Subject: White-label robot vacuum and mop

Hello,

We make housings, gears and small drives for appliance brands, and have our own assembly lines. Several customers now want a complete floor robot to sell under their own names: one that vacuums and wet-mops in the same pass. Please design it for 100,000 a year.

It works alone in homes, on hard floors and short carpet, in the dark and under beds. It must turn on the spot. Rigid parts must stay inside a 370 mm circle and pass under furniture with 110 mm of clearance. Empty, it may weigh 3.2 kg. It must drive at 0.25 m/s or more, cross 18 mm door sills with the mop off, stay off stairs, and stop when it touches furniture with less than 15 N. It should also sweep along skirting boards.

We need 6 kPa of suction at the fan, room for 0.45 L of dust and 0.25 L of water, and a payload of 0.4 kg for the two together. It must not go on wetting the floor while it stands still.

Our other cordless products use 14.4 V packs, so please stay with that. Full power is 50 W, and it should last 45 minutes. Our charging dock gives 19 V through two sprung pins that press upward. They are 83 mm apart and 47 mm in from the dock's backstop, which the robot's front touches.

Owners must empty and refill it without tools. Battery and brushes must be replaceable with a screwdriver at most. IEC 60335-2-2 applies.

Our halls have moulding, gear cutting, turning, milling, die casting and board assembly. Nearby suppliers do pressings, springs, forgings, extrusions, rubber, foam, textiles, plating, motors and cells.

Regards,
Product management

**Design reasoning**

**What the floor asks of it**

With 0.4 kg aboard, a 2.8 kg robot weighs 3.2 × 9.81 = 31 N. Three cases size the drive and body:

- Carpet: about 3 N of rolling drag (a tenth of the weight), plus up to 2.3 N from the roller when the robot backs up, as its tufts sweep rearward.
- An 18 mm sill: everything ahead of the wheels must clear it or ride up it.
- A blocked inlet: 6 kPa acts on every wall between the inlet and the blower.

**Layout and what lost**

| Choice | Taken | Alternative | Why it loses |
|---|---|---|---|
| Plan | Round, 330 mm over the rub strip | D shape with a square front | At the same width its corners lie √(165² + 165²) = 233 mm from the turning centre, outside the 370 mm circle |
| Mapping | Laser scanner, 20 mm above the 76 mm body | Camera | Needs light |
| Wheels | Sprung swing arms | Fixed axles | The belly is 10 mm up; on an 18 mm sill fixed wheels would hang 8 mm clear |
| Wheel gears | Three stages, 53:1 | Two stages | The last gear needs about 95 teeth, 66 mm at module 0.7; its case would be as large as the 70 mm tyre |
| Dust and water | One box, drawn out at the rear | Lifted out of the top | The mop plate hangs under the box and could not pass up through the chassis |
| Water feed | Pump | Wick | Keeps wetting while the robot stands |

The axle lies 8 mm behind the centre. The roller sits between the wheels, the box behind it, and fan and battery ahead. The battery stands beside the fan, turned by 24.5°.

**Wheels that follow the floor**

Each tyre is on an arm that drops 25 mm. A spring stretched by 43 mm pulls at 0.174 × 43 + 1.4 = 8.9 N on a 43 mm lever, which gives 8.9 × 43 / 50 = 7.7 N at the tyre. The tyre bears about 10 N, so the arm rests on its upper stop and the ride height stays fixed.

A 1.5 W motor at 4,350 rpm gives 3.3 mN m. Through 53:1 at about 73% that is 0.13 N m, or 3.7 N a tyre. The pair gives 7.4 N against the 5.3 N that carpet asks. Speed is 82 rpm, or 0.30 m/s. At the 0.45 N m peak a tyre could push 13 N, so it slips before the motor stalls.

The shaft turns in two 688 bearings. The tyre's middle is 1.9 mm from the middle of the nearer one, so there is little overhang.

**Roller and air path**

The roller is 136 mm long and its tufts just reach the floor. An 8 W motor through 7.7:1 can turn it at 1,250 rpm with 0.045 N m, or 2.3 N at the tufts; at the blower's full power it gets less. Its housing floats by about 5 mm, so a silicone bellows joins the moving throat to the fixed wall.

Air enters the dust chamber past a flap, leaves through a pleated filter, and goes through a welded duct to a bought 35 W, 6 kPa blower. Its vents are at the left rear. Foam gaskets seal the fan and the removable box. The blower stands on rubber grommets.

**Water only on command**

A slit valve closes the tank when the box comes out. A 100 mL/min pump would empty 0.25 L in 2.5 minutes, so it runs in pulses. A check valve ends the line. The gutter on the mop plate forks twice, so its four holes are equally far from the nozzle.

**Touch, edges and sills**

The bumper moves 4 mm against two leaf springs and trips two switches. Slots with 30° flanks let a side knock push it aslant, which trips that side's switch. Three infrared sensors look down at the front and sides; a switch above each arm reports a dropped wheel.

The bumper's strip clears the floor by 20.5 mm. Behind it a chamfer rises to 21 mm, and the caster's own cone takes over from 19 mm.

**Pieces and processes**

At this volume moulds pay for nearly every plastic piece. Outer walls are 2.5 mm and inner ones mostly 1.8 mm, usual draft is 0.7°, and edges that a parting climbs lean by 3°.

| Pieces | Material | Process and what it asks |
|---|---|---|
| Chassis, shell, bumper, covers, housings, arms, wheels, duct, mop plate | ABS | Injection moulding; slides for bores, windows and the box's bay, lifters over the bumper's bosses |
| Box, its top and lid; sensor panes, cliff windows | PC | Injection moulding; box, panes and windows polished; box welded to its top |
| Top trim | PC | Die-cut sheet |
| Gears | Acetal running on PA6 | Precision moulding; gates outside the thrust collars |
| Caster, latch, bush and pivot blocks, brush hub, tail roller | Acetal | Injection moulding |
| Caster roller | PA6 | Injection moulding, parted at its crown |
| Roller core | ABS | Extruded tube, sawn; 90 holes drilled for tufts |
| Tyres, roller blades; brush root | TPE; TPU | Overmoulded |
| Bellows, keypad, lid seal, plug | Silicone | Pressed |
| Rub strip, guard lip, inlet flap | EPDM | Pressed; extruded; die cut |
| Gaskets, battery pad; mop pad, edge tapes | Foam; fabric | Die cut |
| Leaf springs; dock contacts | 301 strip; phosphor bronze | Stamped and bent |
| Wheel springs; caster stem | Spring steel; C10C | Wound; cold headed |

Bought: motors, blower, scanner, pump, battery, filter, bearings, switches, valves, speaker, pins and screws.

**Leads and hoses**

The main board lies across the front half, with its sockets along the edges. Each wheel's lead has a loop beside its housing for the arm's drop. The shell's five leads have enough slack to be plugged in with the shell 120 mm up. Two silicone hoses, 2 mm inside and 4 mm outside, join tank, pump and nozzle.

**Assembly and service**

Wheel modules, roller drive, duct, box and top are built aside. The chassis takes its switches, contacts and sensors, then the wheel housings and roller drive. The wheel modules come up from below. Fan, duct and board follow, then the wired top, the bumper, and last battery, caster, side brush, roller, guard and box.

The owner presses one latch to draw out the box. The guard unclips to free the roller, and the side brush pulls off. Two screws open the battery hatch; the pack plugs onto fixed blades.

**Check against the brief**

The model that follows doesn't have the rear sensors asked for under stairs, nor the bumper travel asked for under touch; these must be in place before release.

- 370 mm circle: met, 330 mm across, and 2 × 174 = 348 mm swept as it turns about its axle; only the soft side brush reaches further.
- 110 mm clearance: met, 96 mm over the turret.
- 3.2 kg: met, 2.8 kg.
- Turning on the spot: met, with a motor for each wheel and a swivelling caster.
- Vacuuming and mopping in one pass: met on hard floors, where the pad follows the roller. On short carpet the drive is enough without the mop, but the pad can't lift: a carpet sensor must be added, or the map must keep the wet pad off.
- 0.25 m/s: met, 0.30 m/s.
- 18 mm sill: to be tested. The nose rides up it, but the belly then rubs on its edge before the wheels arrive, and the tyre meets the edge at acos(17/35) = 61°, steeper than friction alone holds. It relies on the tyre's grooves and on speed. The grooves are 4 mm wide, so that the edge gets in between the blocks and they hook onto it. An edge rounded to 3 mm meets the tyre at 58°; the block above it then bears asin(2 / 3) = 42° nearer the top, at 16°, where a friction of 0.3 holds. Grooves of 2.8 mm would need 0.6. A sharp edge goes in by 4 / (tan 29° + tan 61°) = 1.7 mm, so the grooves are 2.8 mm deep. Whether that is enough is to be found on a sill, and hard floors may get noisier.
- Stairs: missed at the rear, to be tested at the front and sides. No sensor looks down at the rear, so away from its dock firmware lets the robot reverse only over floor that it has just crossed. That alone isn't enough, as the robot also backs out of its dock after an owner has set it there by hand: an infrared sensor must also look down behind each wheel, outside the mop plate, where the pump and a leg of the duct must make room. Their new places, the pump's hoses and the sensors' leads have still to be worked out.
- Touch under 15 N: missed at full speed. The loaded robot carries 3.2 × 0.30² / 2 = 0.14 J, which 15 N need 9.6 mm to take up. The bumper must get at least that travel instead of 4 mm, as the scanner can't warn of low furniture. At full travel the leaf springs account for 2 × 4.3 × cos 34° = 7 N; the switches add to it. The turret has no switch; a knock there must be felt by the accelerometer.
- Skirting boards: met on the right, where the bristles pass the bumper's side by 14 mm. The left has no brush.
- 6 kPa: met by the blower's rating; suction at the floor to be tested. With the inlet blocked, the dust chamber's floor sees under 0.75 × 0.006 × 65² / 1.2² = 13 MPa at its thinnest; PC bears about 60.
- Dust, 0.45 L: met, about 0.5 L (102 cm² × 5.8 cm, less the filter).
- Water, 0.25 L: met on paper, about 0.27 L (56 cm² × 5 cm, less the latch's recess). The margin is small, so the fill is to be measured.
- 0.4 kg payload: to be tested. The drive sums include it, but it sits 97 mm behind the axle and takes 3.9 × 97 / 119 = 3.2 N off the caster. With the mop off, nothing holds up the rear. The empty caster's load must be worked out; if it isn't above 3.2 N, the box needs a skid or the front more mass.
- No wetting at rest: to be tested, on the check valve, which must stay shut under a full tank's 60 mm of water, or 0.6 kPa.
- 14.4 V: met, four 3.6 V cells in series.
- 50 W: met on paper, by a limit in the firmware. Blower, roller, wheels, side brush, scanner and pump are rated at 35 + 8 + 3 + 1 + 1.5 + 0.8 = 49 W together, which leaves out the electronics and the losses in the wheel and roller motors. At the 60% usual for their size those motors lose 11 / 0.6 − 11 = 7 W, and the electronics take up to 3.3 × 0.8 = 2.6 W, with about 0.6 W lost in their converters. All at full power would be 60 W. At the blower's full power, firmware therefore holds roller and side brush together to 50 − 35 − 3 / 0.6 − 1.5 − 0.8 − 2.6 − 0.6 = 4.5 W, which it reads from their shunt. That leaves the roller 3.5 W, about a quarter of the 13 W it would draw; how well it then brushes carpet is to be tested. While the speaker talks, which takes up to 1 W more, firmware stops the roller.
- 45 minutes: met on paper; 14.4 × 3.2 = 46 Wh, and 46 / 50 gives 55 minutes. An aged pack is to be tested; at 80% of its capacity it gives 44 minutes, so it must be replaced before then.
- Dock: met; two 22 × 12.4 mm contacts, 83 mm apart and 47 mm behind the front.
- Emptying and service: met, by hand but for the hatch's two screws.
- IEC 60335-2-2: to be tested. There is no separate emergency stop; firmware stops the drives, and must be assessed by Annex R of IEC 60335-1 where safety rests on it.

The arm's pivot has 0.1 mm of play over 21.6 mm, so the tyre's rear can wander by 0.4 mm. The housing leaves it at least 0.9 mm on its inner side.

design.py (build123d, millimetres) builds the pieces and their assembly, and ends with product, the parts list, where each made piece names the folder of its shop programs. Its other words: bodies: what moves as one, the first standing still; joins: how the copies of a body hold; joints: a tree, each at 0 in the pose drawn; after: joints that move first; holds_by: the pair that keeps a setting, or hand, or load; stops: copies that meet at the end of a range; couples: gears, screws, belts and cables; rolls: how it runs on the floor; springs: their two ends; cables: drawn only; order: each copy with the way it comes from, and how far; show: about six seconds of the product at work; comes_out: pulls right out; along: threaded on before the wire is fixed; bends: pressed aside as the other moves; limbs: a latch, tab or flap that bends as part of its piece; yearly: how many are made in a year; spec: the ratings, loads, sizes and flows of such a product; drives: what moves each axis; tools: tool points with their payload. Part 1 of 4:

FILE: design.py
"""Round robot vacuum and mop, standing on its wheels. Forward is -y, the robot's left is +x."""
from functools import cache
from math import acos, atan2, cos, degrees, hypot, pi, radians, sin, tan

from build123d import *


# Moulding
WALL, THIN = 2.5, 1.8                       # shells; inner mouldings
DRAFT, SEAM = 0.7, 0.2                      # usual draft; gap round a cover
COVE, RIB_COVE, LEAN = 1, 0.6, 3            # radii of inside corners and of ribs' roots; slope of an edge that a mould's parting climbs
SIDES = LEFT, RIGHT = 1, -1

# Body
BODY_R, HEIGHT, BELLY = 162, 76, 10
FLOOR, CEILING = BELLY + WALL, 72.8
FRONT_FLAT_R, STEP_R, STEP_Z, CONE_END_Y = 127, 147, 21, -9          # the front chamfer, which rides up a 20 mm sill
LEDGE_Z, RIM_R, RIM_X = 24, 155, 153.7      # the ledge that the bumper strip slides under
REAR_FLAT_R, REAR_EDGE_Z, SKIRT_Z, LIP_Z = 135.4, 22, 24, 27
SPLIT_AT, SPLIT_ANGLE = (136.6, 6.9), 30    # the rear body's front edge
BLEND_R = 12                                # from the flat belly into its chamfers
RAMP_Y, RAMP_ANGLE = -94, 7.5               # the belly rises toward the front
DISH_AT, DISH_R, DISH_FLAT_R, DISH_Z = (91.5, -85), 30, 19, 19.5
TOWERS = [(63.8, -120.4), (148, 23), (122.5, 90)]                    # case screws
TOWER_Z, RECESS_R = 54, 4.2
NOTCH_AT, DIMPLE_AT = (24, -142.8), (70.7, -9.2)
LABEL = (-7.5, 61, -47, -4, 2.5)            # the type plate's recess
CONTACT_AT, CONTACT_SIZE, CONTACT_FRAME = (41.5, -118.8), (22, 12.4), (28.6, 18.7)
CONTACT_Z, CONTACT_RISE, CONTACT_T, CONTACT_SCREW_Y, FRAME_SLOPE = 9.6, 16, 0.4, -11.5, 15
CONTACT_HOLES = [(0, 2.9), (-7, 1.6), (7, 1.6)]                      # for the screw and the lead
CLIFF_R, CLIFF_ANGLES, CLIFF_SIZE = 148.8, (0, 80.5, -80.5), (26, 7.8)
CLIFF_Z, CLIFF_TOP, CLIFF_SCREW_X = 23.8, 38, 16.5
CLIFF_PANE, CLIFF_PANE_X, CLIFF_PANE_Z = (10.4, 5.4, 1.2), 6.6, 0.3
CLIFF_EYE_X, WEDGE, WEDGE_ANGLE = 7.8, (4.4, 4.2), 28                # a wedge on each pane turns its beam by 17 degrees, so that the two meet on the floor
TRIM_R, TRIM_T, TRIM_Z, APRON_Z = 141, 2, 75.6, 50
KEYS_AT, KEY_X, KEY_R, BUTTON_BOARD, BUTTON_SCREW_X, BUTTON_BOARD_Z = (0, -98), 10, 6.5, (60, 22), 24, 67.5
KEY_SWITCH_HEIGHT, KEY_GAP, KEY_PROUD = 5, 0.25, 0.8                 # 6 x 6 x 5 tact switch, 0.25 of travel
VENT_Y, VENT_Z, VENTS, VENT_PITCH = 62.5, 60.5, 7, 4.3               # air leaves on the left, sound on the right
SPEAKER_R, SPEAKER_ANGLE, SPEAKER_Z = 157.8, -113, 58

# Bumper
BUMPER_Y, BUMPER_TRAVEL, BUMPER_R, BUMPER_WALL, BUMPER_LEAN, RUB_R = -1, 4, 162.2, WALL, 0.6, 165
BUMPER_Z, BUMPER_GAP, FLANGE_Z, FLANGE_R, RUB_Z = 23.5, 8.5, 73.2, 151, (27, 36)      # with its strip it passes over a 20 mm sill
STRIP_R, STRIP_T, STRIP_SCREW_R, STRIP_SCREW_ANGLES, BUMPER_BOSS_Z = 152.8, 3, 156.5, (18, 54, 88), 34
PEG_AT, PEG_R, BUMPER_STOPS = (147.3, -1), 1.7, (12, 40, 66)         # pegs guide the bumper and hold it in, ribs take its knocks
BUMPER_SWAY, SLOT_ANGLE = 2.5, 30           # a knock from one side drives the pegs up their slots' flanks: that side's lever goes in 2.3, the other stays out
LEAF_ANGLE, LEAF_R, LEAF_Z, LEAF_T, LEAF_BEND_R = 34, 148.5, 36, 0.3, 1.2
LEAF_FLAT, LEAF_WING, LEAF_SPREAD, LEAF_HEIGHT, LEAF_FOOT, LEAF_SCREW = 14, 26, 21.2, (2.5, 9.5), (9, 9), 5.2
BUMP_ANGLE, BUMP_R, BUMP_Z = 40, 148.1, 31.5                         # here a knock from ahead and one from the side press a lever alike
SWITCH, SWITCH_HOLES, LEVER_X = (12.8, 6.5, 5.8), 6.5, -5.8          # ultra-subminiature microswitch, D2F pattern
SWITCH_BORE, SWITCH_SCREW, SWITCH_PEG = 2.1, 2, 1.9                  # each stands on one screw and one peg
SENSOR_ANGLES, SENSOR_R, SENSOR_Z, SENSOR_BOARD, SENSOR_SCREW_X = (0, -78), 147.8, 56, (44, 11), 18.5
PANE, PANE_Z = (36, 12), 61.5
BAFFLE_X, BAFFLE_Y, EYE_PITCH = -8.5, (-6.2, 2.4), 8                 # a rib of the shell stands between each wall sensor's emitter and receiver

# Battery
HATCH_AT, HATCH_ANGLE, HATCH_SIZE = (-34.9, -64.1), 24.5, (58, 79.4)
HATCH_FRONT_Y, HATCH_SCREWS, HATCH_TABS = -108.2, [(23, -25.5), (23, 25.5)], (-14, 18)
HATCH_TONGUE = (1, 16.8)                    # it reaches the caster's well, where a fingernail gets under it
BAY_U, BAY_V, BAY_TOP = (-21.2, 17.7), (-35.3, 35.3), 51.4
PACK = (37.5, 69, 37.5)                     # four 18650 cells, two by two
PLUG_V, PLUG_SIZE, PLUG_EAR_U, PLUG_EAR_Z = 27, (14, 5), 13.5, 58.3  # the pack's blade connector
PACK_SOCKET, BLADE_LENGTH = (18, 9, 6.5), 5                          # its socket stands on the pack, above the cells

# Wheels: the arm's frame has x from the axle to the motor, and z outward from the motor's face
AXLE, TYRE_R, TYRE_X, TYRE_RIBS, RIM_OF_WHEEL = (8, 35), 35, (97, 116), 27, 30
ARM_X, ARM_TILT, PIVOT, ARM_DROP = 116.5, 10, (-42, 24.5), 28        # pivot and travel
PIVOT_END, PIVOT_BORE, ARM_PIN = -10.6, 4.1, (4, 30)                 # the pivot's tube reaches past the tyre's middle, and is drilled true
CASE_RIM, CASE_ROOM, CASE_WIDTH = 11, 12.7, 14.5
ARM_R, MOTOR_END_R = 18.4, 13.7
ARM_EARS, EAR_RAMPS = [(14, -21), (-17.2, -12), (3.6, 20.7), (66, -11)], (12, 12, 4, 4)
HORN_R, HORN_LEAN, HORN_TIP, HORN_T = 44, 10, 3.8, 3.5
SPRING_END_Y, SPRING_D, SPRING_WIRE, SPRING_COILS, SPRING_FREE = 29, 6.5, 0.6, 37, 31.5    # 7.7 N at the tyre, which bears 10 N
SPRING_TENSION = 1.4                        # newtons, wound into its closed coils
WELL = [(95.5, -32), (135.6, -32), (135.6, 29.4, 3), (120.7, 29.4, 2), (120.7, 46.1, 1), (95.5, 46.1, 1)]
COVER = [(72.6, -65, 3), (116.5, -65, 3), (118.5, -73.6, 2), (150, -73.6), (150, -32), (95.5, -32), (95.5, -15), (86.4, -15, 3), (72.6, -31, 3)]
COVER_SCREWS = [(77.6, -60.6, 17.7), (90.6, -19.6, 12.4), (123.5, -68.7, 21.2), (137, -40, 20.4)]
HOOD = [(95.5, 46.3), (95.5, -22.2), (84, -22.2), (77.5, -31), (77.5, -53.5), (86, -63), (132.8, -63), (132.8, -36), (135.8, -33), (135.8, 30), (120.9, 30), (120.9, 46.3)]
HOOD_TOP, HOOD_CROWN, HOOD_EARS, HOOD_EAR_Z = 60, 72.5, [(108, -69), (127.5, 42)], 29
HOOD_GATE = (110, AXLE[0])                  # on the crown
HOOD_FEET = {LEFT: [((66.6, -46.9), (76.5, -46.9))], RIGHT: [((71.5, -24.8), (78.5, -28.3)), ((83.3, 1.1), (94.5, 1.1))]}
FOOT_SEAT_Z, FOOT_Z = 12.9, 14.7
DROP_SWITCH_AT, DROP_SWITCH_Z, LEAD_HOLE_AT = (110, -23.3), 63.1, (84.5, -41)
FINGER_R, FINGER_LEAN, FINGER_X, FINGER_D = 42, 12.6, 119.3, 3.6     # presses the drop switch at the end of the drop

# Spur stages as (module, pinion, wheel): 53:1 at the wheels, 7.7:1 at the roller
STAGE_1, STAGE_2, STAGE_3 = (0.5, 12, 50), (0.6, 13, 50), (0.7, 13, 43)
IDLER_TEETH, ROLLER_TEETH, SHIFT, GEAR_PIN = 36, 24, 0.3, 2
THRUST_R, THRUST = 1.7, 0.5                 # the gears run between collars, so that their gates, further out, turn free
BEARING = (8, 16, 5)                        # 688
WHEEL_BEARINGS, ROLLER_BEARINGS, SQUARE, JOURNAL_R = (-10.6, -3.6), (-5.5, 12.2), 5.4, 4.02
WHEEL_MOTOR, ROLLER_MOTOR = (24.4, 30.8, 6.4, 17, 3), (27.7, 37.8, 10, 16, 2.5)      # 370 and 385: can, length, spigot, screw pitch, thread

# Roller
ROLLER_AT, ROLLER_X, ROLLER_HALF, BRISTLE_R, BLADE_R = (28.6, 19.3), 2, 68, 19.3, 17.6
CORE_R, CORE_WALL, SLEEVE_R, BLADES, BRISTLE_ROWS, TWIST = 7, 4, 8.6, 6, 3, 70
TUFTS, FIRST_TUFT, TUFT_PITCH, TUFT_LEAN, TUFT_HOLE = 15, 9.6, 3.75, 35, (1.7, 3.5)      # in each half of a row
CORE_MOUTH, SLEEVE_RING, DRILL_POINT = (11, 2), 3.5, 118
ARCH_R, ARCH_X, THROAT_X, THROAT_Z, THROAT_END = 20, (-69.6, 78), (-24, 24), (25.5, 37.5), 54.2
BOOT_T, BOOT_FOLD, BOOT_LEGS, BOOT_PITCH, BOOT_FLANGE = 0.5, (1.95, 5.75), 5, 1.8, (7.4, 0.8)      # 27 mm of folded wall take the throat's 7 mm rise at about 0.3 N a mm
FLOAT_AT, FLOAT_RANGE, FLOAT_ARMS, FLOAT_PIN_R = (-14, 18.5), (-1, 6), (-68.8, 72.8), 2.5
PIVOT_BLOCK, PIVOT_INSET, PIVOT_SCREW_Y, PIVOT_TAB_Z = (5.6, 8.8), 4.8, -9.5, 21.2
DRIVE_X, DRIVE_TILT, NOSE_R, NOSE_END = -76.8, 50, 10.5, 18.2
DRIVE_EARS, DRIVE_LID_EAR = [(18, 17.2), (27, -18.4)], (44, 17.2)
BLOCK_X, BLOCK_HALF, BLOCK_ROOM = (73.4, 81), 5, 4.6
GUARD, OPENING = (-76.3, 86.2, 2.7, 59), (-69.8, 73.6, 8.6, 42)
SOLE = [(0, 7.3), (34, 3), (44, 3), (60, 10.4)]
SKIDS, SKID_Y, COMB_TEETH, COMB_PITCH = (-72.9, 79.8), (24, 47.5), 22, 6.15
LATCH_X, HOOKS_X = 46, (-58, 2, 62)

# Caster, side brush
CASTER_Y, CASTER_TRAIL, CASTER_R, CASTER_WIDTH, CASTER_BODY_R = -119.2, 8, 12, 21.6, 22.4
CASTER_WELL_R, CASTER_ROOF, STEM_D, STEM_GROOVE_D, STEM_GROOVE = 23.6, 31, 5, 4.2, (45.5, 47.5)
CASTER_CONE_Z = 19                          # its cone takes a sill over from the front chamfer
CASTER_HUB_R, CASTER_HUB_X, END_PLAY = 3.4, 11.8, 0.6      # at each end of a roller, where the stub of its gate turns
CASTER_PIN_D, TAIL_PIN_D, LIP_DROP, LIP_GAP = 3, 2, 0.6, 0.85        # a pin's lips, as shares of its radius: under its axis, and beside it
BRUSH_AT, HUB_R, SOCKET_R, SOCKET_HOLE_R, CAP_LEG = (99.5, -92), 11.6, 13, 10, 8.8
ROOT = [(11.1, -3.5), (10.8, -20, 28), (-2, -32, 28), (-11.2, -35.8), (-14.2, -30.2), (-4.6, -24.6), (-3.2, -17.6), (3.4, -14.5, 7), (4.9, -3.5)]
ROOT_Z, ROOT_HALF, TUFT_T, ANCHOR_AT = 7.2, 2.1, 1.6, (6.6, -4.9)
LONG_TUFT, SHORT_TUFT = ((-12.8, -32.9), 205, 50.5, 4.8), ((-3.9, -21), 174, 43, 4.2)      # root, heading, length, width
GEARMOTOR_AT, GEARMOTOR_EARS, GEARMOTOR_Z = (19.5, 6), [(14, -14), (4, 19)], 29

# Air
FAN_AT, FAN_R, FAN_Z, FAN_INLET_R, FAN_OUTLET, FAN_EAR_R, FAN_EAR_ANGLES = (26, -38), 33, (30, 48), 14, (28, 44, 6, 22), 38.5, (-60, 60, 180)
FAN_SEAT_Z, FAN_POST_Z, FAN_EAR_T, FAN_WASHER_D = 27, 33.8, 2, 9
GROMMET = (2.7, 3.6, 4.8, 2)                # radii of bore, neck and flanges; the upper flange's thickness
DUCT_Z, DUCT_T, INTAKE_TOP, EXHAUST_TOP = 49.5, 2, 62.5, 70
GASKET_T, INLET_GASKET_T = 2, 2.3           # closed-cell foam, squeezed by about 30%
MOUTH_X, MOUTH_Z, DUCT_END_Y, EXHAUST_END_R = (-45, 55), (51, 62.5), 59.2, 158.4
INTAKE = [(-45, 66), (-45, 48, 10), (6, 4, 20), (8, -56, 17), (44, -56, 17), (44, 10, 20), (55, 48, 10), (55, 66)]
EXHAUST = [(53, -33, 3), (71.5, -33, 3), (74, -17, 6), (90.5, -6, 10), (90.5, 48.6, 4), (165, 48.6), (165, 81), (112, 71.6), (95.6, 71.6, 3), (95.2, 58.5, 9), (63, 58.5, 12), (60, 0, 20), (53, -14, 8)]
DUCT_LEGS, DUCT_LEG_Z, DUCT_PEGS = [(-5, -14), (64, -62), (143, 39.5)], 26, [(50.5, -4), (54, 16)]

# Box and mop
BOX = [(89.5, 63.8, 5), (90, 76.8), (108, 76.8), (112, 80.8)]       # the front's left half
BOX_R, BOX_TOP, BOX_WALL, BOX_GAP, BAY_WALL = 161.1, 70, 2, 1.2, 2.4
DUST, INLET = [(79, 65.8, 4), (79, 119, 6), (67, 131, 6)], (-26, 26, 23.5, 37.5)
RAIL_X, RAIL_Z, RAIL_Y, RAIL_PLAY = 106.6, (24, 27), (75, 114), 0.4  # the box rides on a rail at each side of its bay
BOX_SWITCH_AT, BOX_SWITCH_Z, BOX_WINDOW = (103, 68.4), 30, (-6.5, 7, 0.3, 8.5)      # the box's left shoulder presses its lever, through a window in the bay's wall
GAP_X = 118.9                               # half the shell's opening for the box, at its foot
SEAL_GROOVE, SEAL_RIB_Z, SEAL_Z = (-3.8, -2.7), 67.4, 66.5           # from the dust chamber's wall
DIVIDER, CLIP_AT, CLIP_Z, PORT_AT, FILL_AT = 2.6, (87.5, 92), 19, (-98.5, 19), (-96, 112)
FILL_TAB, FILL_TAB_Z = (7, -13.5), 71.2     # the plug's tab ends over the open top of a clip's pocket, where a finger gets under it
LID_TAB = (-20, 20, 59.6, 69.8, 3)
FILTER_WIDTH, FILTER_Z, FILTER_T, FILTER_GAP = 148, (43, 66), 15, 1.5
FILTER_FRAME, PLEATS, PLEAT_PITCH, PLEAT_DEPTH = 3, 47, 3, 12        # 190 cm2 of paper
NOTCH_HALF, NOTCH_Z, NOTCH_FLANK = 14.4, 62, 30                      # the latch's notch has sloping flanks, which the weld closes
LATCH_SCREW, LATCH_FLOOR, LATCH_ROOT, LATCH_Y, LATCH_CATCH = (0, 141.6, 65.6), 63.8, (137.8, 70.9), 149.75, 1.3
PUMP_AT, PUMP_EAR, PUMP_Z, NOZZLE_AT = (-131, 60), (-10, -11), 26, (-97, 54.5)
PAD = [(33.7, 62.1, 3), (33.7, 72.7, 3), (91, 72.7, 6), (92.5, 49.6, 5), (133.3, 49.6, 5), (133.3, 170)]
PAD_R, PAD_T, PAD_NOTCH, BINDING = 160.6, 4, (24, 172), 3.5
PAD_SQUEEZE = 1                             # the pile is this much thicker than it sits; it bears the 3 N that the wheels' springs leave
TAPES, TAPE = [(-75, 108), (0, 118), (75, 108)], (14, 36, 0.5)
EDGE_TAPE, EDGE_TAPE_END = (1.5, 10.5), 84  # a strip of tape holds the pad's whole leading edge
FEED_Y, BRANCH_Y, DRIP_Y, DRIPS, DRIP_PITCH, GUTTER = 79, 89, 106, 4, 60, 4.4      # the gutter forks twice, so that every hole is as far from the nozzle
TAIL_AT, TAIL_R, TAIL_WIDTH = (154.3, 5.6), 5, 6.2

# Scanner and main board
SCANNER_AT, SCANNER_R, SCANNER_EAR_R, PLINTH_R, PLINTH_Z, TURRET_R, TURRET_TOP = (0, 10), 30, 37.5, 45, 79, 41, 96
BOARD = [(80, -66, 2), (80, -111, 2), (56, -111, 3), (56, -131, 2)]  # the left half
BOARD_Z, BOARD_T, SMALL_BOARD_T = 59, 1.6, 1
BOARD_SCREWS = [(-16, -112), (16, -112), (-44, -83), (61, -81)]
# Sockets on the main board's edges: name, (place on the edge, the way the mouth faces, pins); all are side-entry JST
SOCKETS = {"pump": ((-80, -71), 180, 2), "battery": ((-54, -66), 90, 5), "roller": ((-38, -66), 90, 2), "speaker": ((-23.5, -66), 90, 2), "scanner": ((-14, -66), 90, 4), "fan": ((-0.5, -66), 90, 4),
           "right wheel": ((-80, -82.6), 180, 6), "right drop": ((-80, -94), 180, 2), "brush": ((-80, -102), 180, 2),
           "left wheel": ((80, -82.5), 0, 6), "left drop": ((80, -94), 0, 2),
           "wall": ((-46.5, -131), 270, 5), "right cliff": ((-35, -131), 270, 3), "right bump": ((-27, -131), 270, 2), "contacts": ((-19.25, -131), 270, 2),
           "front cliff": ((-10.5, -131), 270, 3), "dock": ((1, -131), 270, 5), "buttons": ((14, -131), 270, 4), "left bump": ((27, -131), 270, 2), "left cliff": ((38, -131), 270, 3),
           "box": ((80, -71), 0, 2)}


def centres(module, pinion, wheel):
    return module * (pinion + wheel) / 2


SECOND_A = centres(*STAGE_3)
FIRST_A = SECOND_A + centres(*STAGE_2)
MOTOR_A = FIRST_A + centres(*STAGE_1)
IDLER_A = centres(STAGE_2[0], ROLLER_TEETH, IDLER_TEETH)
ROLLER_FIRST_A = IDLER_A + centres(*STAGE_2[:2], IDLER_TEETH)
ROLLER_MOTOR_A = ROLLER_FIRST_A + centres(*STAGE_1)
HORN_EYE = (PIVOT[0] - HORN_R * sin(radians(HORN_LEAN)), PIVOT[1] + HORN_R * cos(radians(HORN_LEAN)))
SPRING_X, SPRING_START_Y = ARM_X + CASE_RIM - HORN_T / 2, HORN_EYE[0] + HORN_TIP
BUMPER_POSES = [(0, 0), (BUMPER_SWAY, BUMPER_SWAY * tan(radians(SLOT_ANGLE))), (0, BUMPER_TRAVEL), (-BUMPER_SWAY, BUMPER_SWAY * tan(radians(SLOT_ANGLE)))]
PLUG_Z, FILTER_Y, ARM_PIN_X = BAY_TOP + PACK_SOCKET[2], DUST[0][1] + FILTER_GAP, ARM_X + (PIVOT_END + CASE_RIM) / 2 - 0.2
GEAR_ENDS = THIN + THRUST + 0.2, CASE_ROOM - THRUST - 0.2
LIP_X = OPENING[0] + SEAM, OPENING[1] - SEAM
BAY_Y, PLATE_X, FLANGE_TOP = BOX[0][1] - BOX_GAP, ARCH_X[0] - 2.4, FLOOR + 2


# Sketches

def outline(points):
    """A polygon; a third number rounds that corner."""
    with BuildSketch() as sketch:
        with BuildLine():
            Polyline([p[:2] for p in points], close=True)
        make_face()
        for radius in sorted({p[2] for p in points if len(p) > 2}):
            spots = [p for p in points if p[2:] == (radius,)]
            fillet([v for v in sketch.vertices() if any(hypot(v.X - p[0], v.Y - p[1]) < 1e-5 for p in spots)], radius)
    return sketch.sketch


def disc(radius, *places):
    with BuildSketch() as sketch:
        with Locations(*(places or [(0, 0)])):
            Circle(radius)
    return sketch.sketch


def slab(x0, x1, y0, y1, radius=0):
    return outline([(x, y, radius)[:3 if radius else 2] for x, y in ((x0, y0), (x1, y0), (x1, y1), (x0, y1))])


def oblong(width, depth, radius=0, at=(0, 0)):
    return slab(at[0] - width / 2, at[0] + width / 2, at[1] - depth / 2, at[1] + depth / 2, radius)


def wrap(*circles):
    """A belt round circles (x, y, radius), anticlockwise."""
    leaves = [atan2(b[1] - a[1], b[0] - a[0]) - acos((a[2] - b[2]) / hypot(b[0] - a[0], b[1] - a[1])) for a, b in zip(circles, circles[1:] + circles[:1])]
    on = lambda c, angle: (c[0] + c[2] * cos(angle), c[1] + c[2] * sin(angle))
    with BuildSketch() as sketch:
        with BuildLine():
            for k, circle in enumerate(circles):
                turn = (leaves[k] - leaves[k - 1]) % (2 * pi)
                if circle[2]:
                    ThreePointArc(on(circle, leaves[k - 1]), on(circle, leaves[k - 1] + turn / 2), on(circle, leaves[k]))
                Line(on(circle, leaves[k]), on(circles[(k + 1) % len(circles)], leaves[k]))
        make_face()
    return sketch.sketch


def grown(shape, amount):
    with BuildSketch() as sketch:
        add(shape)
        offset(amount=amount, kind=Kind.INTERSECTION)
    return sketch.sketch


def both(points):
    """The points of the left side, then their mirror images in the opposite order."""
    return [*points, *((-p[0], *p[1:]) for p in reversed(points))]


def polar(radius, angle, y=0):
    """A place by its bearing from straight ahead, toward the left."""
    return radius * sin(radians(angle)), y - radius * cos(radians(angle))


def sector(inner, outer, start, end, y=0):
    fan = outline([(0, y), *(polar(2 * outer, start + (end - start) * k / 3, y) for k in range(4))])
    return (disc(outer, (0, y)) - disc(inner, (0, y))) & fan


def swung(point, about, angle):
    """A point in y and z, turned about a hinge along x."""
    return tuple(Vector(about) + (Vector(point) - Vector(about)).rotate(Axis.Z, angle))[:2]


def bent(points, thickness, radius):
    """The section of a strip that is bent along a middle line."""
    ways = [(Vector(b) - Vector(a)).normalized() for a, b in zip(points, points[1:])]
    faces = []
    for side in SIDES:
        row = []
        for point, a, b in zip(points, ways[:1] + ways, ways + ways[-1:]):
            spot, turn = Vector(point) + Vector(-a.Y - b.Y, a.X + b.X) * (side * thickness / 2 / (1 + a.dot(b))), a.cross(b).Z
            row.append((spot.X, spot.Y) if abs(turn) < 1e-9 else (spot.X, spot.Y, radius + thickness * (turn * side < 0)))
        faces += row[::side]
    return outline(faces)


def teeth(module, count, shift, first=0):
    """Involute spur teeth of 20 degrees, with backlash; first is the angle of one tooth."""
    pitch, pressure = module * count / 2, radians(20)
    base, tip, root = pitch * cos(pressure), pitch + module * (1 + shift), pitch - module * (1.25 - shift)
    involute = lambda r: tan(acos(base / r)) - acos(base / r)
    half = lambda r: (pi / 2 + 2 * shift * tan(pressure) - 0.1) / count + involute(pitch) - involute(max(r, base))
    start, edges = base if base > root + 0.15 else root, []
    for k in range(count):
        at = lambda r, way, step=0: Vector(r, 0).rotate(Axis.Z, first + 360 * (k + step) / count + way * degrees(half(r)))
        edges += [Edge.make_three_point_arc(at(start, way), at((start + tip) / 2, way), at(tip, way)) for way in SIDES]
        edges += [Edge.make_line(at(root, way), at(start, way)) for way in SIDES if start > root]
        edges += [Edge.make_line(at(tip, -1), at(tip, 1)), Edge.make_line(at(root, 1), at(root, -1, 1))]
    return Face(Wire(edges))


# Features

def prism(sketch, start, end, draft=DRAFT, on=Plane.XY):
    """The sketch lies at start, and narrows by the draft toward end."""
    with BuildPart() as body:
        extrude(sketch, abs(end - start), dir=(0, 0, 1))
        if draft:
            walls = [f for f in body.faces() if abs(f.normal_at().Z) < 0.5]
            add([s.draft([f for f in s.faces() if f in walls], Plane.XY, draft) for s in body.solids()], mode=Mode.REPLACE)
    return (body.part if end > start else body.part.mirror(Plane.XY)).moved(Location(on.offset(start)))


def turned(profile, on=Plane.XY):
    """A profile of (radius, height), revolved."""
    with BuildPart() as body:
        revolve(Plane.XZ * outline(profile), Axis.Z)
    return body.part.moved(Location(on))


def pad(sketch, start, end, draft=DRAFT, on=Plane.XY):
    add(prism(sketch, start, end, draft, on))


def pocket(sketch, start, end, draft=DRAFT, on=Plane.XY):
    add(prism(sketch, start, end, draft, on), mode=Mode.SUBTRACT)


def trim(shape):
    add(shape, mode=Mode.INTERSECT)


def remove(*shapes):
    add(list(shapes), mode=Mode.SUBTRACT)


def corners(shape, way):
    """Its sharp edges: the outside corners (1), or the inside ones (-1)."""
    seen = {}
    for face in shape.faces():
        for edge in face.edges():
            seen.setdefault(edge, []).append((face.normal_at(edge @ 0.5), edge % 0.5))
    return ShapeList(edge for edge, pair in seen.items() if len(pair) == 2 and way * pair[0][0].cross(pair[1][0]).dot(pair[0][1]) > 0.6)


def rounded(shape, radius, mouth):
    """A boss or a room with its outside corners rounded, except round its mouth, which lies at this height."""
    with BuildPart() as body:
        add(shape)
        fillet([edge for edge in corners(body.part, 1) if abs(edge.center().Z - mouth) > 0.01], radius)
    return body.part


def cove(part, where, radius=COVE):
    """Rounds those of its inside corners whose middle (x, y, z) is asked for."""
    fillet([edge for edge in corners(part.part, -1) if where(*edge @ 0.5)], radius)


def rooted(sketch, start, floor, end):
    """A boss whose root is rounded where it rises out of a floor."""
    with BuildPart() as boss:
        add([prism(grown(sketch, COVE + 0.5), start, floor, 0), prism(sketch, start, end)])
        fillet(corners(boss.part, -1), COVE)
    return boss.part


def pilot(screw, places, start, end, on=Plane.XY):
    """Cored holes for thread-forming screws."""
    return prism(disc(round(0.4 * screw, 2), *places), start, end, 0.55, on)


def across(sketch, x0, x1):
    """A section in y and z, drawn along x."""
    return prism(sketch, x0, x1, 0, Plane.YZ)


def along(sketch, y0, y1, draft=0):
    """A section in x and z, drawn along y."""
    return prism(sketch, -y0, -y1, draft, Plane.XZ)


def ringed(section, plan, on=Plane.XY):
    """A section in (outward, height), swept round a plan."""
    path = plan.face().outer_wire()
    edge = path.edges().filter_by(GeomType.LINE).sort_by(Axis.X)[-1]
    with BuildPart() as body:
        sweep(Plane(edge.center(), (1, 0, 0), (0, -1, 0)) * section, path)
    return body.part.moved(Location(on))


def mirrored(shape, side, about=Plane.YZ):
    return shape if side > 0 else shape.mirror(about)


def paired(shape):
    return [mirrored(shape, side) for side in SIDES]


def facing(radius, angle, z=0, y=0):
    """A place on a circle, with its -y pointing outward."""
    return Pos(*polar(radius, angle, y), z) * Rot(Z=angle)


def spot(place, x=0, y=0):
    return tuple((place * Pos(x, y)).position)[:2]


HATCH = Pos(*HATCH_AT) * Rot(Z=HATCH_ANGLE)
PLUG = HATCH * Pos(sum(BAY_U) / 2, PLUG_V)
PLUG_EARS = [spot(PLUG, side * PLUG_EAR_U) for side in SIDES]
CLIFFS = [facing(CLIFF_R, angle) * Rot(Z=180 * (angle > 0)) for angle in CLIFF_ANGLES]
SENSORS = [facing(SENSOR_R, angle, SENSOR_Z) for angle in SENSOR_ANGLES]
LEAVES = [facing(LEAF_R, side * LEAF_ANGLE, LEAF_Z) for side in SIDES]
BUMPS = [facing(BUMP_R, side * BUMP_ANGLE, BUMP_Z + SWITCH[2] / 2) * Rot(Y=90 - 90 * side) for side in SIDES]
BOX_SWITCH = Pos(*BOX_SWITCH_AT, BOX_SWITCH_Z + SWITCH[2] / 2) * Rot(Z=180)
SWITCH_SEATS = [*((bump, BUMP_Z) for bump in BUMPS), (BOX_SWITCH, BOX_SWITCH_Z)]
STRIP_SCREWS = both([polar(STRIP_SCREW_R, angle, BUMPER_Y) for angle in STRIP_SCREW_ANGLES])
FEET = [(side * x, y) for side in SIDES for (x, y), _ in HOOD_FEET[side]]
CONTACT_SCREWS = both([(CONTACT_AT[0], CONTACT_AT[1] + CONTACT_SCREW_Y)])
FAN_EARS = [(FAN_EAR_R * cos(radians(a)), FAN_EAR_R * sin(radians(a))) for a in FAN_EAR_ANGLES]
SCANNER_EARS = [polar(SCANNER_EAR_R, 60 + 120 * k) for k in range(3)]
PIVOTS = [(x + way * PIVOT_INSET, FLOAT_AT[0]) for x, way in zip(FLOAT_ARMS, SIDES)]
PIVOT_SCREWS = [(x, y + PIVOT_SCREW_Y) for x, y in PIVOTS]
SPEAKER = facing(SPEAKER_R, SPEAKER_ANGLE, SPEAKER_Z) * Rot(X=-90 - DRAFT)
BRUSH, FAN, PUMP, SCANNER = Pos(-BRUSH_AT[0], BRUSH_AT[1]), Pos(*FAN_AT), Pos(*PUMP_AT), Pos(*SCANNER_AT)
ARMS = {side: Plane((side * ARM_X, *AXLE), (0, -cos(radians(ARM_TILT)), sin(radians(ARM_TILT))), (side, 0, 0)) for side in SIDES}
DRIVE = Plane((DRIVE_X, *ROLLER_AT), (0, -cos(radians(DRIVE_TILT)), sin(radians(DRIVE_TILT))), (-1, 0, 0))
DRIVE_SCREWS = [tuple(DRIVE.from_local_coords(ear))[1:] for ear in DRIVE_EARS]


# Chassis and its covers

def split_y(x, back=0):
    return SPLIT_AT[1] + (x - SPLIT_AT[0]) * tan(radians(SPLIT_ANGLE)) + back


def rear_zone(inset=0):
    back = inset / cos(radians(SPLIT_ANGLE))
    return outline(both([(130 - inset, -14), (130 - inset, split_y(130 - inset, back)), (180, split_y(180, back)), (180, 180)]))


def front_zone(back=0):
    return outline(both([(180, -180), (180, split_y(180, back)), (125, split_y(125, back))]))


def under_ramp(lift):
    """All that lies under the flat belly and its front ramp, raised by lift."""
    z = BELLY + lift
    return across(outline([(-180, 0), (0, 0), (0, z), (RAMP_Y, z), (-180, z + (180 + RAMP_Y) * tan(radians(RAMP_ANGLE)))]), -170, 170)


def rear_cone(lift=0):
    r, z, rise = REAR_FLAT_R - lift / 4, BELLY + lift, (REAR_EDGE_Z - BELLY) / (BODY_R - REAR_FLAT_R)
    return turned([(0, z), (r, z), (r + 40, z + 40 * rise), (r + 40, 80), (0, 80)])


@cache
def belly(lift):
    """The room above the underside, which is raised by lift."""
    z, top = BELLY + lift, LIP_Z + 3 * bool(lift)
    if lift:
        rear = [(0, z), (REAR_FLAT_R - lift / 4, z), (BODY_R - 2 * lift, REAR_EDGE_Z + lift / 5, COVE), (BODY_R - 2 * lift + 0.2, top), (0, top)]
    else:
        rear = [(0, z), (REAR_FLAT_R, z, BLEND_R), (BODY_R, REAR_EDGE_Z), (BODY_R, SKIRT_Z), (BODY_R - WALL - 0.3, SKIRT_Z), (BODY_R - WALL - 0.4, top), (0, top)]
    with BuildPart() as room:
        add(turned([(0, z), (FRONT_FLAT_R, z, BLEND_R), (STEP_R - lift, STEP_Z + 0.7 * lift), (STEP_R - lift, top), (0, top)]))
        trim(prism(slab(-180, 180, -180, CONE_END_Y - lift), top, 9, LEAN))
        pad(disc(SOCKET_R + 4.5 - lift, *both([BRUSH_AT])), top, DISH_Z + lift, 0)
        remove(under_ramp(lift) & prism(slab(-170, 170, -180, RAMP_Y), 0, top, 0))
        for x, y in both([DISH_AT]):
            dish = [(0, 0), (DISH_R + lift / 2 + 0.6, 0), (DISH_R + lift / 2 + 0.6, z - 1), (DISH_FLAT_R + lift / 2 + 5.5, DISH_Z + lift, 10), (0, DISH_Z + lift)]
            remove(turned(dish, Plane((x, y, 0))))
        add(turned(rear) & prism(rear_zone(lift), top, 9))
        if lift:
            pad(front_zone(0.25), top, LEDGE_Z + lift)
            pad(disc(178), LIP_Z + 0.1, 80, 0)
        else:
            ledge = disc(RIM_R) & front_zone(1) & oblong(2 * RIM_X, 400)
            add(prism(ledge, top, LEDGE_Z + WALL, 0) + prism(ledge, LEDGE_Z + WALL, LEDGE_Z))
    return room.part


@cache
def pan():
    with BuildPart() as part:
        add(belly(0))
        add(paired(prism(grown(oblong(*CONTACT_FRAME, 4.5, CONTACT_AT), (STEP_Z - BELLY) * tan(radians(FRAME_SLOPE))), STEP_Z, BELLY, FRAME_SLOPE)))
        remove(belly(WALL))
    return part.part


def cover_outline(gap):
    return grown(outline(COVER), gap) & disc(STEP_R + SEAM / 2 + gap)


def hatch_outline(gap, from_cover=0.25):
    front = HATCH_FRONT_Y - gap
    with BuildSketch() as sketch:
        add(HATCH * (oblong(HATCH_SIZE[0] + 2 * gap, HATCH_SIZE[1] + 2 * gap, 3) + slab(HATCH_TONGUE[0] - gap, HATCH_TONGUE[1] + gap, -45, 0)))
        add(slab(from_cover - COVER[0][0], 50, front, 0), mode=Mode.INTERSECT)
        fillet(sketch.vertices().filter_by_position(Axis.Y, front - 0.01, front + 0.01).sort_by(Axis.X)[:2], 3)
        add(disc(CASTER_WELL_R - 3 * gap, (0, CASTER_Y)), mode=Mode.SUBTRACT)
    return sketch.sketch


def bay_outline(gap):
    """The box's plan, grown by gap; its sides splay toward the rear."""
    return grown(outline(both([*BOX, (BOX[-1][0] + 1.2, 180)])), gap)


def bay_windows():
    """Throat, air outlet, water port and the window for the box's switch in the bay's wall."""
    return [along(round_throat(BOOT_FOLD[1] + 0.2) + slab(*MOUTH_X, *MOUTH_Z, 2), BAY_Y + 1, BAY_Y - BAY_WALL - 0.1), along(round_throat(BOOT_FLANGE[0] + 0.1), BAY_Y + 1, BAY_Y - BOOT_FLANGE[1]),
            along(disc(2.53, PORT_AT) + Pos(BOX_SWITCH_AT[0], BOX_SWITCH_Z) * slab(*BOX_WINDOW, 1), BOX[-1][1], BOX[1][1] - BOX_GAP - BAY_WALL - 0.1)]


def rails():
    """Each has a lead-in on its top and at its edge."""
    end = RAIL_Y[1]
    with BuildPart() as rail:
        add(along(outline([(RAIL_X, RAIL_Z[0]), (RAIL_X + 10, RAIL_Z[0]), (RAIL_X + 10, RAIL_Z[1]), (RAIL_X, RAIL_Z[1], COVE)]), *RAIL_Y, 0.55))
        trim(prism(bay_outline(BOX_GAP + 1), *RAIL_Z, 0))
        remove(across(outline([(end - 7, RAIL_Z[1]), (end + 1, RAIL_Z[1] - 1.7), (end + 1, RAIL_Z[1])]), RAIL_X, RAIL_X + 10))
        pocket(outline([(RAIL_X, end - 7), (RAIL_X + 3.5, end + 1), (RAIL_X, end + 1)]), *RAIL_Z, 0)
    return paired(rail.part)


def bumper_sweep(place, radius):
    """The room that a round part of the bumper takes as it gives way."""
    return wrap(*((place[0] + x, place[1] + y, radius) for x, y in BUMPER_POSES))


def chassis_bosses():
    """Each boss as (screw, place, top)."""
    return [*((2.6, p, CONTACT_Z + CONTACT_RISE - CONTACT_T) for p in CONTACT_SCREWS), *((2.2, spot(c, CLIFF_SCREW_X), CLIFF_TOP - 1.4) for c in CLIFFS),
            *((2.6, spot(leaf, 0, LEAF_SCREW), LEAF_Z) for leaf in LEAVES), *((SWITCH_SCREW, spot(s, SWITCH_HOLES / 2), seat) for s, seat in SWITCH_SEATS),
            *((2.6, p, HOOD_EAR_Z) for p in both(HOOD_EARS)), *((2.6, spot(BRUSH, *p), GEARMOTOR_Z) for p in GEARMOTOR_EARS),
            *((2.6, spot(FAN, *p), FAN_POST_Z) for p in FAN_EARS), *((2.6, p, DUCT_LEG_Z) for p in DUCT_LEGS),
            *((2.6, p, PIVOT_TAB_Z) for p in PIVOT_SCREWS), (2.6, spot(PUMP, *PUMP_EAR), PUMP_Z)]


def floor_ribs():
    return slab(-22, 58, -24.8, -23.2), slab(-14, 58, -56.8, -55.2), slab(25.2, 26.8, -100, -3), slab(0, 56, -88.8, -87.2)


@cache
def chassis_inside():
    """What stands on the pan."""
    with BuildPart() as part:
        # battery bay, with the seat and bosses for its hatch
        add([prism(hatch_outline(2), BELLY, STEP_Z, 0) & under_ramp(WALL + 1.6), rooted(HATCH * grown(slab(*BAY_U, *BAY_V, 1), WALL), BELLY, FLOOR + 1.6, BAY_TOP + WALL),
             prism(HATCH * disc(6.8, *HATCH_SCREWS), BELLY, 16.3), prism(HATCH * disc(3.2, *HATCH_SCREWS), 16, 23),
             # caster well with its socket, posts for the main board
             prism(disc(CASTER_WELL_R + 2, (0, CASTER_Y)), BELLY, CASTER_ROOF + 2), prism(disc(4.2, (0, CASTER_Y)), CASTER_ROOF, STEM_GROOVE[1] - 0.1),
             prism(disc(3, *BOARD_SCREWS[:2]), CASTER_ROOF + 1, BOARD_Z), prism(disc(2.8, BOARD_SCREWS[2]), BAY_TOP + 1, BOARD_Z),
             # bosses for the battery's connector, collar for the blanking cap
             prism(disc(2.5, *PLUG_EARS), BAY_TOP + 1, PLUG_EAR_Z), rooted(disc(SOCKET_HOLE_R + 1.8, BRUSH_AT), DISH_Z + 1, DISH_Z + WALL, DISH_Z + 0.7 + CAP_LEG),
             # towers for the case screws, cups, bosses, pegs for the switches of bumper and box
             prism(disc(RECESS_R + THIN, *both(TOWERS)), BELLY, TOWER_Z), prism(disc(RECESS_R + 1.4, *FEET) - paired(cover_outline(SEAM / 2 + 0.05)), BELLY, FOOT_Z), prism(disc(5, *both([NOTCH_AT])), BELLY, LEDGE_Z + 2 * WALL),
             *(prism(disc(screw + 0.35, place), BELLY, top) for screw, place, top in chassis_bosses()),
             *(prism(disc(r, spot(s, -SWITCH_HOLES / 2)), *span) for s, seat in SWITCH_SEATS for r, span in ((2, (BELLY, seat)), (SWITCH_PEG / 2, (seat, seat + 2.5)))),
             # crossed ribs on the fan's posts, which its grommets stand on
             *(prism(FAN * Pos(*ear) * (oblong(2 * GROMMET[2], 1.6) + oblong(1.6, 2 * GROMMET[2])), BELLY, FAN_SEAT_Z) for ear in FAN_EARS),
             # ribs that locate the roller housing's pivot blocks
             *(prism(oblong(4.4, 1.6, 0, (x, y + way * (PIVOT_BLOCK[1] / 2 + 0.8))), BELLY, FLOOR + 2.2) for x, y in PIVOTS for way in SIDES),
             # walls behind the cliff sensors' windows
             *(prism((c * oblong(CLIFF_SIZE[0], CLIFF_SIZE[1] + 3.6) & disc(STEP_R - 1)) - paired(cover_outline(SEAM)), BELLY, LEDGE_Z + WALL) for c in CLIFFS),
             # rim ribs and floor ribs
             *paired(prism(sector(RIM_R - 1.7, RIM_R - 0.1, 58, 73), BELLY, LEDGE_Z + 6)), *paired(prism(sector(STEP_R - 2, STEP_R - 0.3, 11, 37), BELLY, LEDGE_Z + 5)),
             *(prism(rib, BELLY, 15.5) for rib in floor_ribs())])
        trim(belly(1))
    return part.part

@cache
def chassis_body():
    caster, r = Plane((0, CASTER_Y, 0)), STEM_D / 2
    nose = slab(-WELL[0][0] - 1, GUARD[0], ROLLER_AT[0] - NOSE_R - 0.4, ROLLER_AT[0] + NOSE_R + 0.4)
    slot = bumper_sweep((PEG_AT[0], PEG_AT[1] + 0.2), PEG_R + 0.2)
    clear = disc(8.5, polar(157.8, STRIP_SCREW_ANGLES[0])) + disc(6.5, polar(157, STRIP_SCREW_ANGLES[1] + 1)) + [bumper_sweep(place, 2.9) for place in STRIP_SCREWS[1:3]]
    sunk = outline([*(swung((y, FLOOR), FLOAT_AT, FLOAT_RANGE[0]) for y in (-2, GUARD[3] + 0.6)), (GUARD[3] + 0.7, FLOOR + 0.5), (-2.4, FLOOR + 0.5)])
    with BuildPart() as part:
        add(pan())
        remove(*paired(prism(cover_outline(SEAM / 2) + outline(WELL), 9, 32, 0.55)))
        remove(*paired(prism(slab(WELL[1][0] - 5, WELL[1][0] + 1.1, SPLIT_AT[1] - 3, SPLIT_AT[1] + 6), LIP_Z + 1, FLOOR + 0.6, LEAN)))      # the rear body's front wall leans away from each well
        remove(across(sunk, DRIVE_X + 0.3, BLOCK_X[1] + BLOCK_ROOM + 3.4))      # the roller housing sinks onto this ledge
        add([chassis_inside(), prism(bay_outline(BOX_GAP + BAY_WALL), BELLY, BOX_TOP - 0.5, 0.55) & prism(disc(BODY_R - 0.2), 9, BOX_TOP) & rear_cone(1)])
        # a fin at each end of the bay's wall meets the shell's leaning edge
        fin = along(outline([(GAP_X - 5, SKIRT_Z - 1), (GAP_X - 0.4, SKIRT_Z - 1), (GAP_X - 0.4 - (BOX_TOP - SKIRT_Z) * tan(radians(LEAN)), BOX_TOP - 0.5), (GAP_X - 5, BOX_TOP - 0.5)]), 100, 120)
        add(paired(fin & (prism(disc(BODY_R - 0.2), 9, BOX_TOP) - prism(disc(BODY_R - WALL - 0.1), BOX_TOP, 9))))
        # bay for the box, openings for the guard and the roller drive
        remove(prism(bay_outline(BOX_GAP), 0, 80, 0), prism(slab(GUARD[0] - 0.4, GUARD[1] + 0.4, GUARD[2] - 0.4, GUARD[3] + 0.8, 2.4) + nose, 9, FLOOR + 0.5, 0),
               # battery bay
               prism(hatch_outline(SEAM / 2, -0.1), 9, STEP_Z, 0) & under_ramp(WALL), rounded(prism(HATCH * slab(*BAY_U, *BAY_V, 1.6), 9, BAY_TOP), COVE, 9), prism(PLUG * oblong(PACK_SOCKET[0] + 0.6, PACK_SOCKET[1] + 0.6), BAY_TOP - 1, BAY_TOP + 3, 0),
               prism(HATCH * disc(5.25, *HATCH_SCREWS), 9, 14.5), *(prism(HATCH * slab(-32, -24, v - 3.5, v + 3.5), 15, FLOOR, 0) for v in HATCH_TABS),
               # caster well; the socket is slit, and its lip catches the stem's groove
               turned([(0, 9), (CASTER_WELL_R, 9), (CASTER_WELL_R - 0.4, CASTER_ROOF, COVE), (r + 0.12, CASTER_ROOF), (r + 0.03, STEM_GROOVE[0] - 0.4), (r - 0.35, STEM_GROOVE[0] + 0.3), (r - 0.35, STEM_GROOVE[1]), (0, STEM_GROOVE[1])], caster),
               prism(oblong(2.6, 11), STEM_GROOVE[1], CASTER_ROOF + 4.5, LEAN, caster),
               # brush sockets, windows for contacts and cliff sensors, slots and notches for the bumper
               *paired(turned([(0, 9), (SOCKET_R, 9), (SOCKET_R, DISH_Z + 0.8), (SOCKET_HOLE_R, DISH_Z + 0.8), (SOCKET_HOLE_R - 0.1, DISH_Z + 10.5), (0, DISH_Z + 10.5)], Plane((*BRUSH_AT, 0)))),
               *paired(prism(oblong(CONTACT_SIZE[0] + 0.6, CONTACT_SIZE[1] + 0.6, 0.6, CONTACT_AT), STEP_Z + 1.5, 9)), *(prism(c * oblong(CLIFF_SIZE[0] + 0.5, CLIFF_SIZE[1] + 0.5, 1.7), STEP_Z - WALL, LEDGE_Z + 6) for c in CLIFFS),
               *paired(prism(slot + clear, LEDGE_Z + WALL + 0.2, LEDGE_Z - 0.2, -DRAFT)),
               *paired(prism(wrap((*NOTCH_AT, 3.4), (NOTCH_AT[0], NOTCH_AT[1] - 4, 3.4)), 9, LEDGE_Z)), prism(disc(2.7, *both([NOTCH_AT])), LEDGE_Z - 1, LEDGE_Z + 3))
        remove(*paired(prism(slab(138, 143, -34, -31.3), LEDGE_Z + WALL + 0.5, STEP_Z + 2, LEAN)))      # the wall behind each side window ends leaning
        cove(part, lambda x, y, z: abs(z - FLOOR) < 0.01 and any(grown(rib, 0.1).face().is_inside((x, y)) for rib in floor_ribs()) and not hatch_outline(1).face().is_inside((x, y)), RIB_COVE)
        # roots of the left dish, and of the rim ribs on the ledge
        cove(part, lambda x, y, z: abs(z - FLOOR) < 0.01 and abs(hypot(x - DISH_AT[0], y - DISH_AT[1]) - DISH_R) < 2)
        cove(part, lambda x, y, z: abs(z - LEDGE_Z - WALL) < 0.01 and abs(x) > 135 and abs(hypot(x, y) - RIM_R + 1.7) < 0.3 and y < -50)
        cove(part, lambda x, y, z: z > LIP_Z + WALL + 1 and (y > BAY_Y or hypot(x, y - CASTER_Y) < CASTER_WELL_R - 3 and z < CASTER_ROOF + 3))
        # screw recesses and holes, label recess, dimple, hole for the water's nozzle
        remove(prism(disc(RECESS_R, *both(TOWERS)), 9, TOWER_Z - 2), prism(disc(3.9, *FEET[:2]) + disc(3.4, FEET[2]), 9, FOOT_SEAT_Z), prism(disc(1.6, *both(TOWERS), *FEET), TOWER_Z + 1, 9, 0),
               prism(slab(*LABEL), 9, BELLY + 0.3, 0), prism(disc(1.25, DIMPLE_AT), 9, BELLY + 1.2, 0), prism(disc(2.03, NOZZLE_AT), 9, 13, 0),
               *(pilot(screw, [place], top, top - (7 if screw > 2.5 else 6.2)) for screw, place, top in chassis_bosses()),
               pilot(2.6, BOARD_SCREWS[:3], BOARD_Z, BAY_TOP - 0.1), pilot(2.2, PLUG_EARS, PLUG_EAR_Z, BAY_TOP + 1.2), pilot(2.9, [spot(HATCH, *p) for p in HATCH_SCREWS], 14.4, 23.1))
    return part.part


def make_chassis():
    with BuildPart() as part:
        add([chassis_body(), *rails()])
        cove(part, lambda x, y, z: RAIL_Z[0] < z < RAIL_Z[1] and RAIL_X + 5 < abs(x) < RAIL_X + 8 and 90 < y < 100, 0.8)
        remove(*bay_windows())
    return part.part


@cache
def cover_body():
    with BuildPart() as part:
        add(pan() & prism(cover_outline(-SEAM / 2), 9, LEDGE_Z + 0.2, 0.55))
        add([prism(disc(4.4, (x, y)) & cover_outline(-SEAM - 0.2) & disc(STEP_R - 1.2), BELLY, z + 2) & belly(1) for x, y, z in COVER_SCREWS])
        # lugs for the arm's pin
        lug = wrap((*PIVOT, 3.9), (PIVOT[0] - 5.5, BELLY, 0), (PIVOT[0] + 5.5, BELLY, 0))
        for x0, x1 in ((ARM_X + PIVOT_END - 6, ARM_X + PIVOT_END - 0.1), (ARM_X + CASE_RIM + 0.1, ARM_X + CASE_RIM + 4)):
            add(across(lug, x0 - 1, x1 + 1) & prism(slab(x0, x1, PIVOT[0] - 10, PIVOT[0] + 10), BELLY, 30) & belly(1))
        remove(*(prism(disc(2.9, (x, y)), 9, z) for x, y, z in COVER_SCREWS), prism(CLIFFS[1] * oblong(CLIFF_SIZE[0] + 0.6, CLIFF_SIZE[1] + 0.6, 1.7), LEDGE_Z + 6, STEP_Z - WALL))
        pocket(disc(3.2, COVER_SCREWS[3][:2]), LEDGE_Z + 1, COVER_SCREWS[3][2] + 2)      # room in the rim for the housing's boss
        pocket(disc(1.45, *(p[:2] for p in COVER_SCREWS)), 9, LEDGE_Z + 4, 0)
    return part.part


def cover_bore(end=STEP_R):
    """It runs on through the cover's rim, where the pin goes in."""
    return across(disc(ARM_PIN[0] / 2 - 0.02, PIVOT), ARM_PIN_X - ARM_PIN[1] / 2, end)


def cover(side):
    with BuildPart() as part:
        add(mirrored(cover_body(), side))
        remove(mirrored(cover_bore(), side))
    return part.part


def make_left_cover():
    return cover(LEFT)


def make_right_cover():
    return cover(RIGHT)


def make_battery_hatch():
    with BuildPart() as part:
        pad(hatch_outline(-SEAM / 2), BELLY, STEP_Z, 0)
        trim(under_ramp(WALL))
        remove(under_ramp(0))
        pad(HATCH * disc(4.7, *HATCH_SCREWS), BELLY + 1, 14.5)
        pocket(HATCH * disc(3.3, *HATCH_SCREWS), 9, 12.7)
        pocket(HATCH * disc(1.6, *HATCH_SCREWS), 9, 15, 0)
        for v in HATCH_TABS:      # tabs that hook over the pan, each over a window in the hatch's edge
            pad(HATCH * slab(-30.8, -26.5, v - 3, v + 3), FLOOR, FLOOR + 1.8)
            pocket(HATCH * slab(-32, -28.4, v - 3.4, v + 3.4), 9, FLOOR + 0.25)
    return part.part


def blades(play=0):
    return Compound([oblong(0.6 + play, 3 + play, 0, (2.5 * k, 0)) for k in range(-2, 3)])


def make_battery_connector():
    """The pack is pushed onto its blades, so that it is changed through the hatch alone."""
    with BuildPart() as part:
        pad(oblong(*PLUG_SIZE), PLUG_Z, 65, 0)
        pad(blades(), PLUG_Z - BLADE_LENGTH, PLUG_Z, 0)
        pad(oblong(2 * PLUG_EAR_U + 5, PLUG_SIZE[1], 2) - disc(1.2, *both([(PLUG_EAR_U, 0)])), PLUG_EAR_Z, PLUG_EAR_Z + 1.7, 0)
    return part.part


def make_battery():
    with BuildPart() as part:
        add(along(oblong(PACK[0], PACK[2], 9, (0, PACK[2] / 2)), -PACK[1] / 2, PACK[1] / 2))
        fillet(corners(part.part, 1), 1.5)
        top = PACK[2] + PACK_SOCKET[2]
        pad(oblong(*PACK_SOCKET[:2], 0, (0, PLUG_V)), PACK[2], top, 0)
        chamfer(part.faces().sort_by(Axis.Z)[-1].edges(), 1)
        pocket(Pos(Y=PLUG_V) * blades(0.02), top, top - BLADE_LENGTH - 0.5, 0)
    return part.part


def battery_pad_outline():
    return oblong(24, 44, 3)


def make_battery_pad():
    with BuildPart() as part:
        extrude(battery_pad_outline(), 2)
    return part.part


def make_blanking_cap():
    with BuildPart() as part:
        add(turned([(0, -4.6), (7, -4.6, 12), (HUB_R + 0.6, -1.8), (HUB_R + 0.6, 0), (8.4, 0), (8.4, -1.6), (5.5, -2.8), (0, -2.8)]))
        # two snap legs
        legs = turned([(8.5, -0.5), (9.8, -0.5), (9.7, CAP_LEG), (10.4, CAP_LEG), (10.4, CAP_LEG + 0.5), (9.7, CAP_LEG + 2.4), (8.65, CAP_LEG + 2.4)])
        add(legs & prism(oblong(30, 6), -0.5, CAP_LEG + 2.4))
    return part.part


def contact_line():
    y, z = CONTACT_SIZE[1] / 2 - CONTACT_T / 2, CONTACT_T / 2
    return [(y, 4.5), (y, z), (-y, z), (-y, CONTACT_RISE - z), (CONTACT_SCREW_Y - 3.8, CONTACT_RISE - z)]


def make_contact():
    with BuildPart() as part:
        add(across(bent(contact_line(), CONTACT_T, 2 * CONTACT_T), -CONTACT_SIZE[0] / 2, CONTACT_SIZE[0] / 2))
        for x, d in CONTACT_HOLES:
            pocket(disc(d / 2, (x, CONTACT_SCREW_Y)), 0, CONTACT_RISE, 0)
    return part.part


def make_cliff_holder():
    """Opaque, with one tunnel for the emitter and one for the receiver, each behind a pane of its own."""
    top = CLIFF_TOP - CLIFF_Z
    with BuildPart() as part:
        pad(grown(oblong(*CLIFF_SIZE, 1.5), top * tan(radians(DRAFT))), top, 0)
        pad(slab(CLIFF_SIZE[0] / 2 - 1, CLIFF_SCREW_X + 3, -2.8, 2.8, 1), top - 1.4, top, 0)
        with Locations(*both([(CLIFF_PANE_X, 0)])):
            pocket(oblong(CLIFF_PANE[0], CLIFF_PANE[1] + 0.6, 1.2), top, 0, 2.4)
            pocket(oblong(CLIFF_PANE[0] + 0.2, CLIFF_PANE[1] + 0.2, 0.9), 0, CLIFF_PANE_Z + CLIFF_PANE[2], 0)
        pocket(oblong(0.8, CLIFF_PANE[1] + 0.4, 0.3), 0, 0.2, 0)
        pocket(disc(1.2, (CLIFF_SCREW_X, 0)), 0, top, 0)
    return part.part


def make_cliff_window():
    x, half, t = CLIFF_EYE_X - CLIFF_PANE_X, WEDGE[0] / 2, CLIFF_PANE[2]
    rise = WEDGE[0] * tan(radians(WEDGE_ANGLE))
    with BuildPart() as part:
        pad(oblong(*CLIFF_PANE[:2], 0.8), 0, t, 0)
        add(along(outline([(x - half, t), (x + half, t), (x - half, t + rise)]), -WEDGE[1], WEDGE[1]) & prism(oblong(*WEDGE, 0, (x, 0)), t, t + rise))
    return part.part


# Top

def vent_slots():
    row = [oblong(3, 17, 1.2, (VENT_Y + (k - (VENTS - 1) / 2) * VENT_PITCH, VENT_Z)) for k in range(VENTS)]
    return across(Compound(row), 138, 165)


def shell_solid(wall):
    top, step, bottom = (CEILING if wall else HEIGHT), FLANGE_Z - 0.2 - wall, SKIRT_Z - bool(wall)
    r = BODY_R - wall
    with BuildPart() as part:
        add(turned([(0, bottom), (r, bottom), (r - 0.9, top, max(2.8 - wall, COVE)), (0, top)]))
        trim(prism(rear_zone(wall), bottom, top))
        if wall:
            fillet([edge for edge in corners(part.part, 1) if edge.bounding_box().size.Z > 2 * COVE], COVE)
        add(turned([(0, bottom), (RIM_R - wall, bottom), (RIM_R - wall - 0.6, step, COVE)[:3 if wall else 2], (STEP_R - wall, step), (STEP_R - wall - 0.1, top, 1), (0, top)]))
        if not wall:
            cove(part, lambda x, y, z: z < APRON_Z + 10)
    return part.part
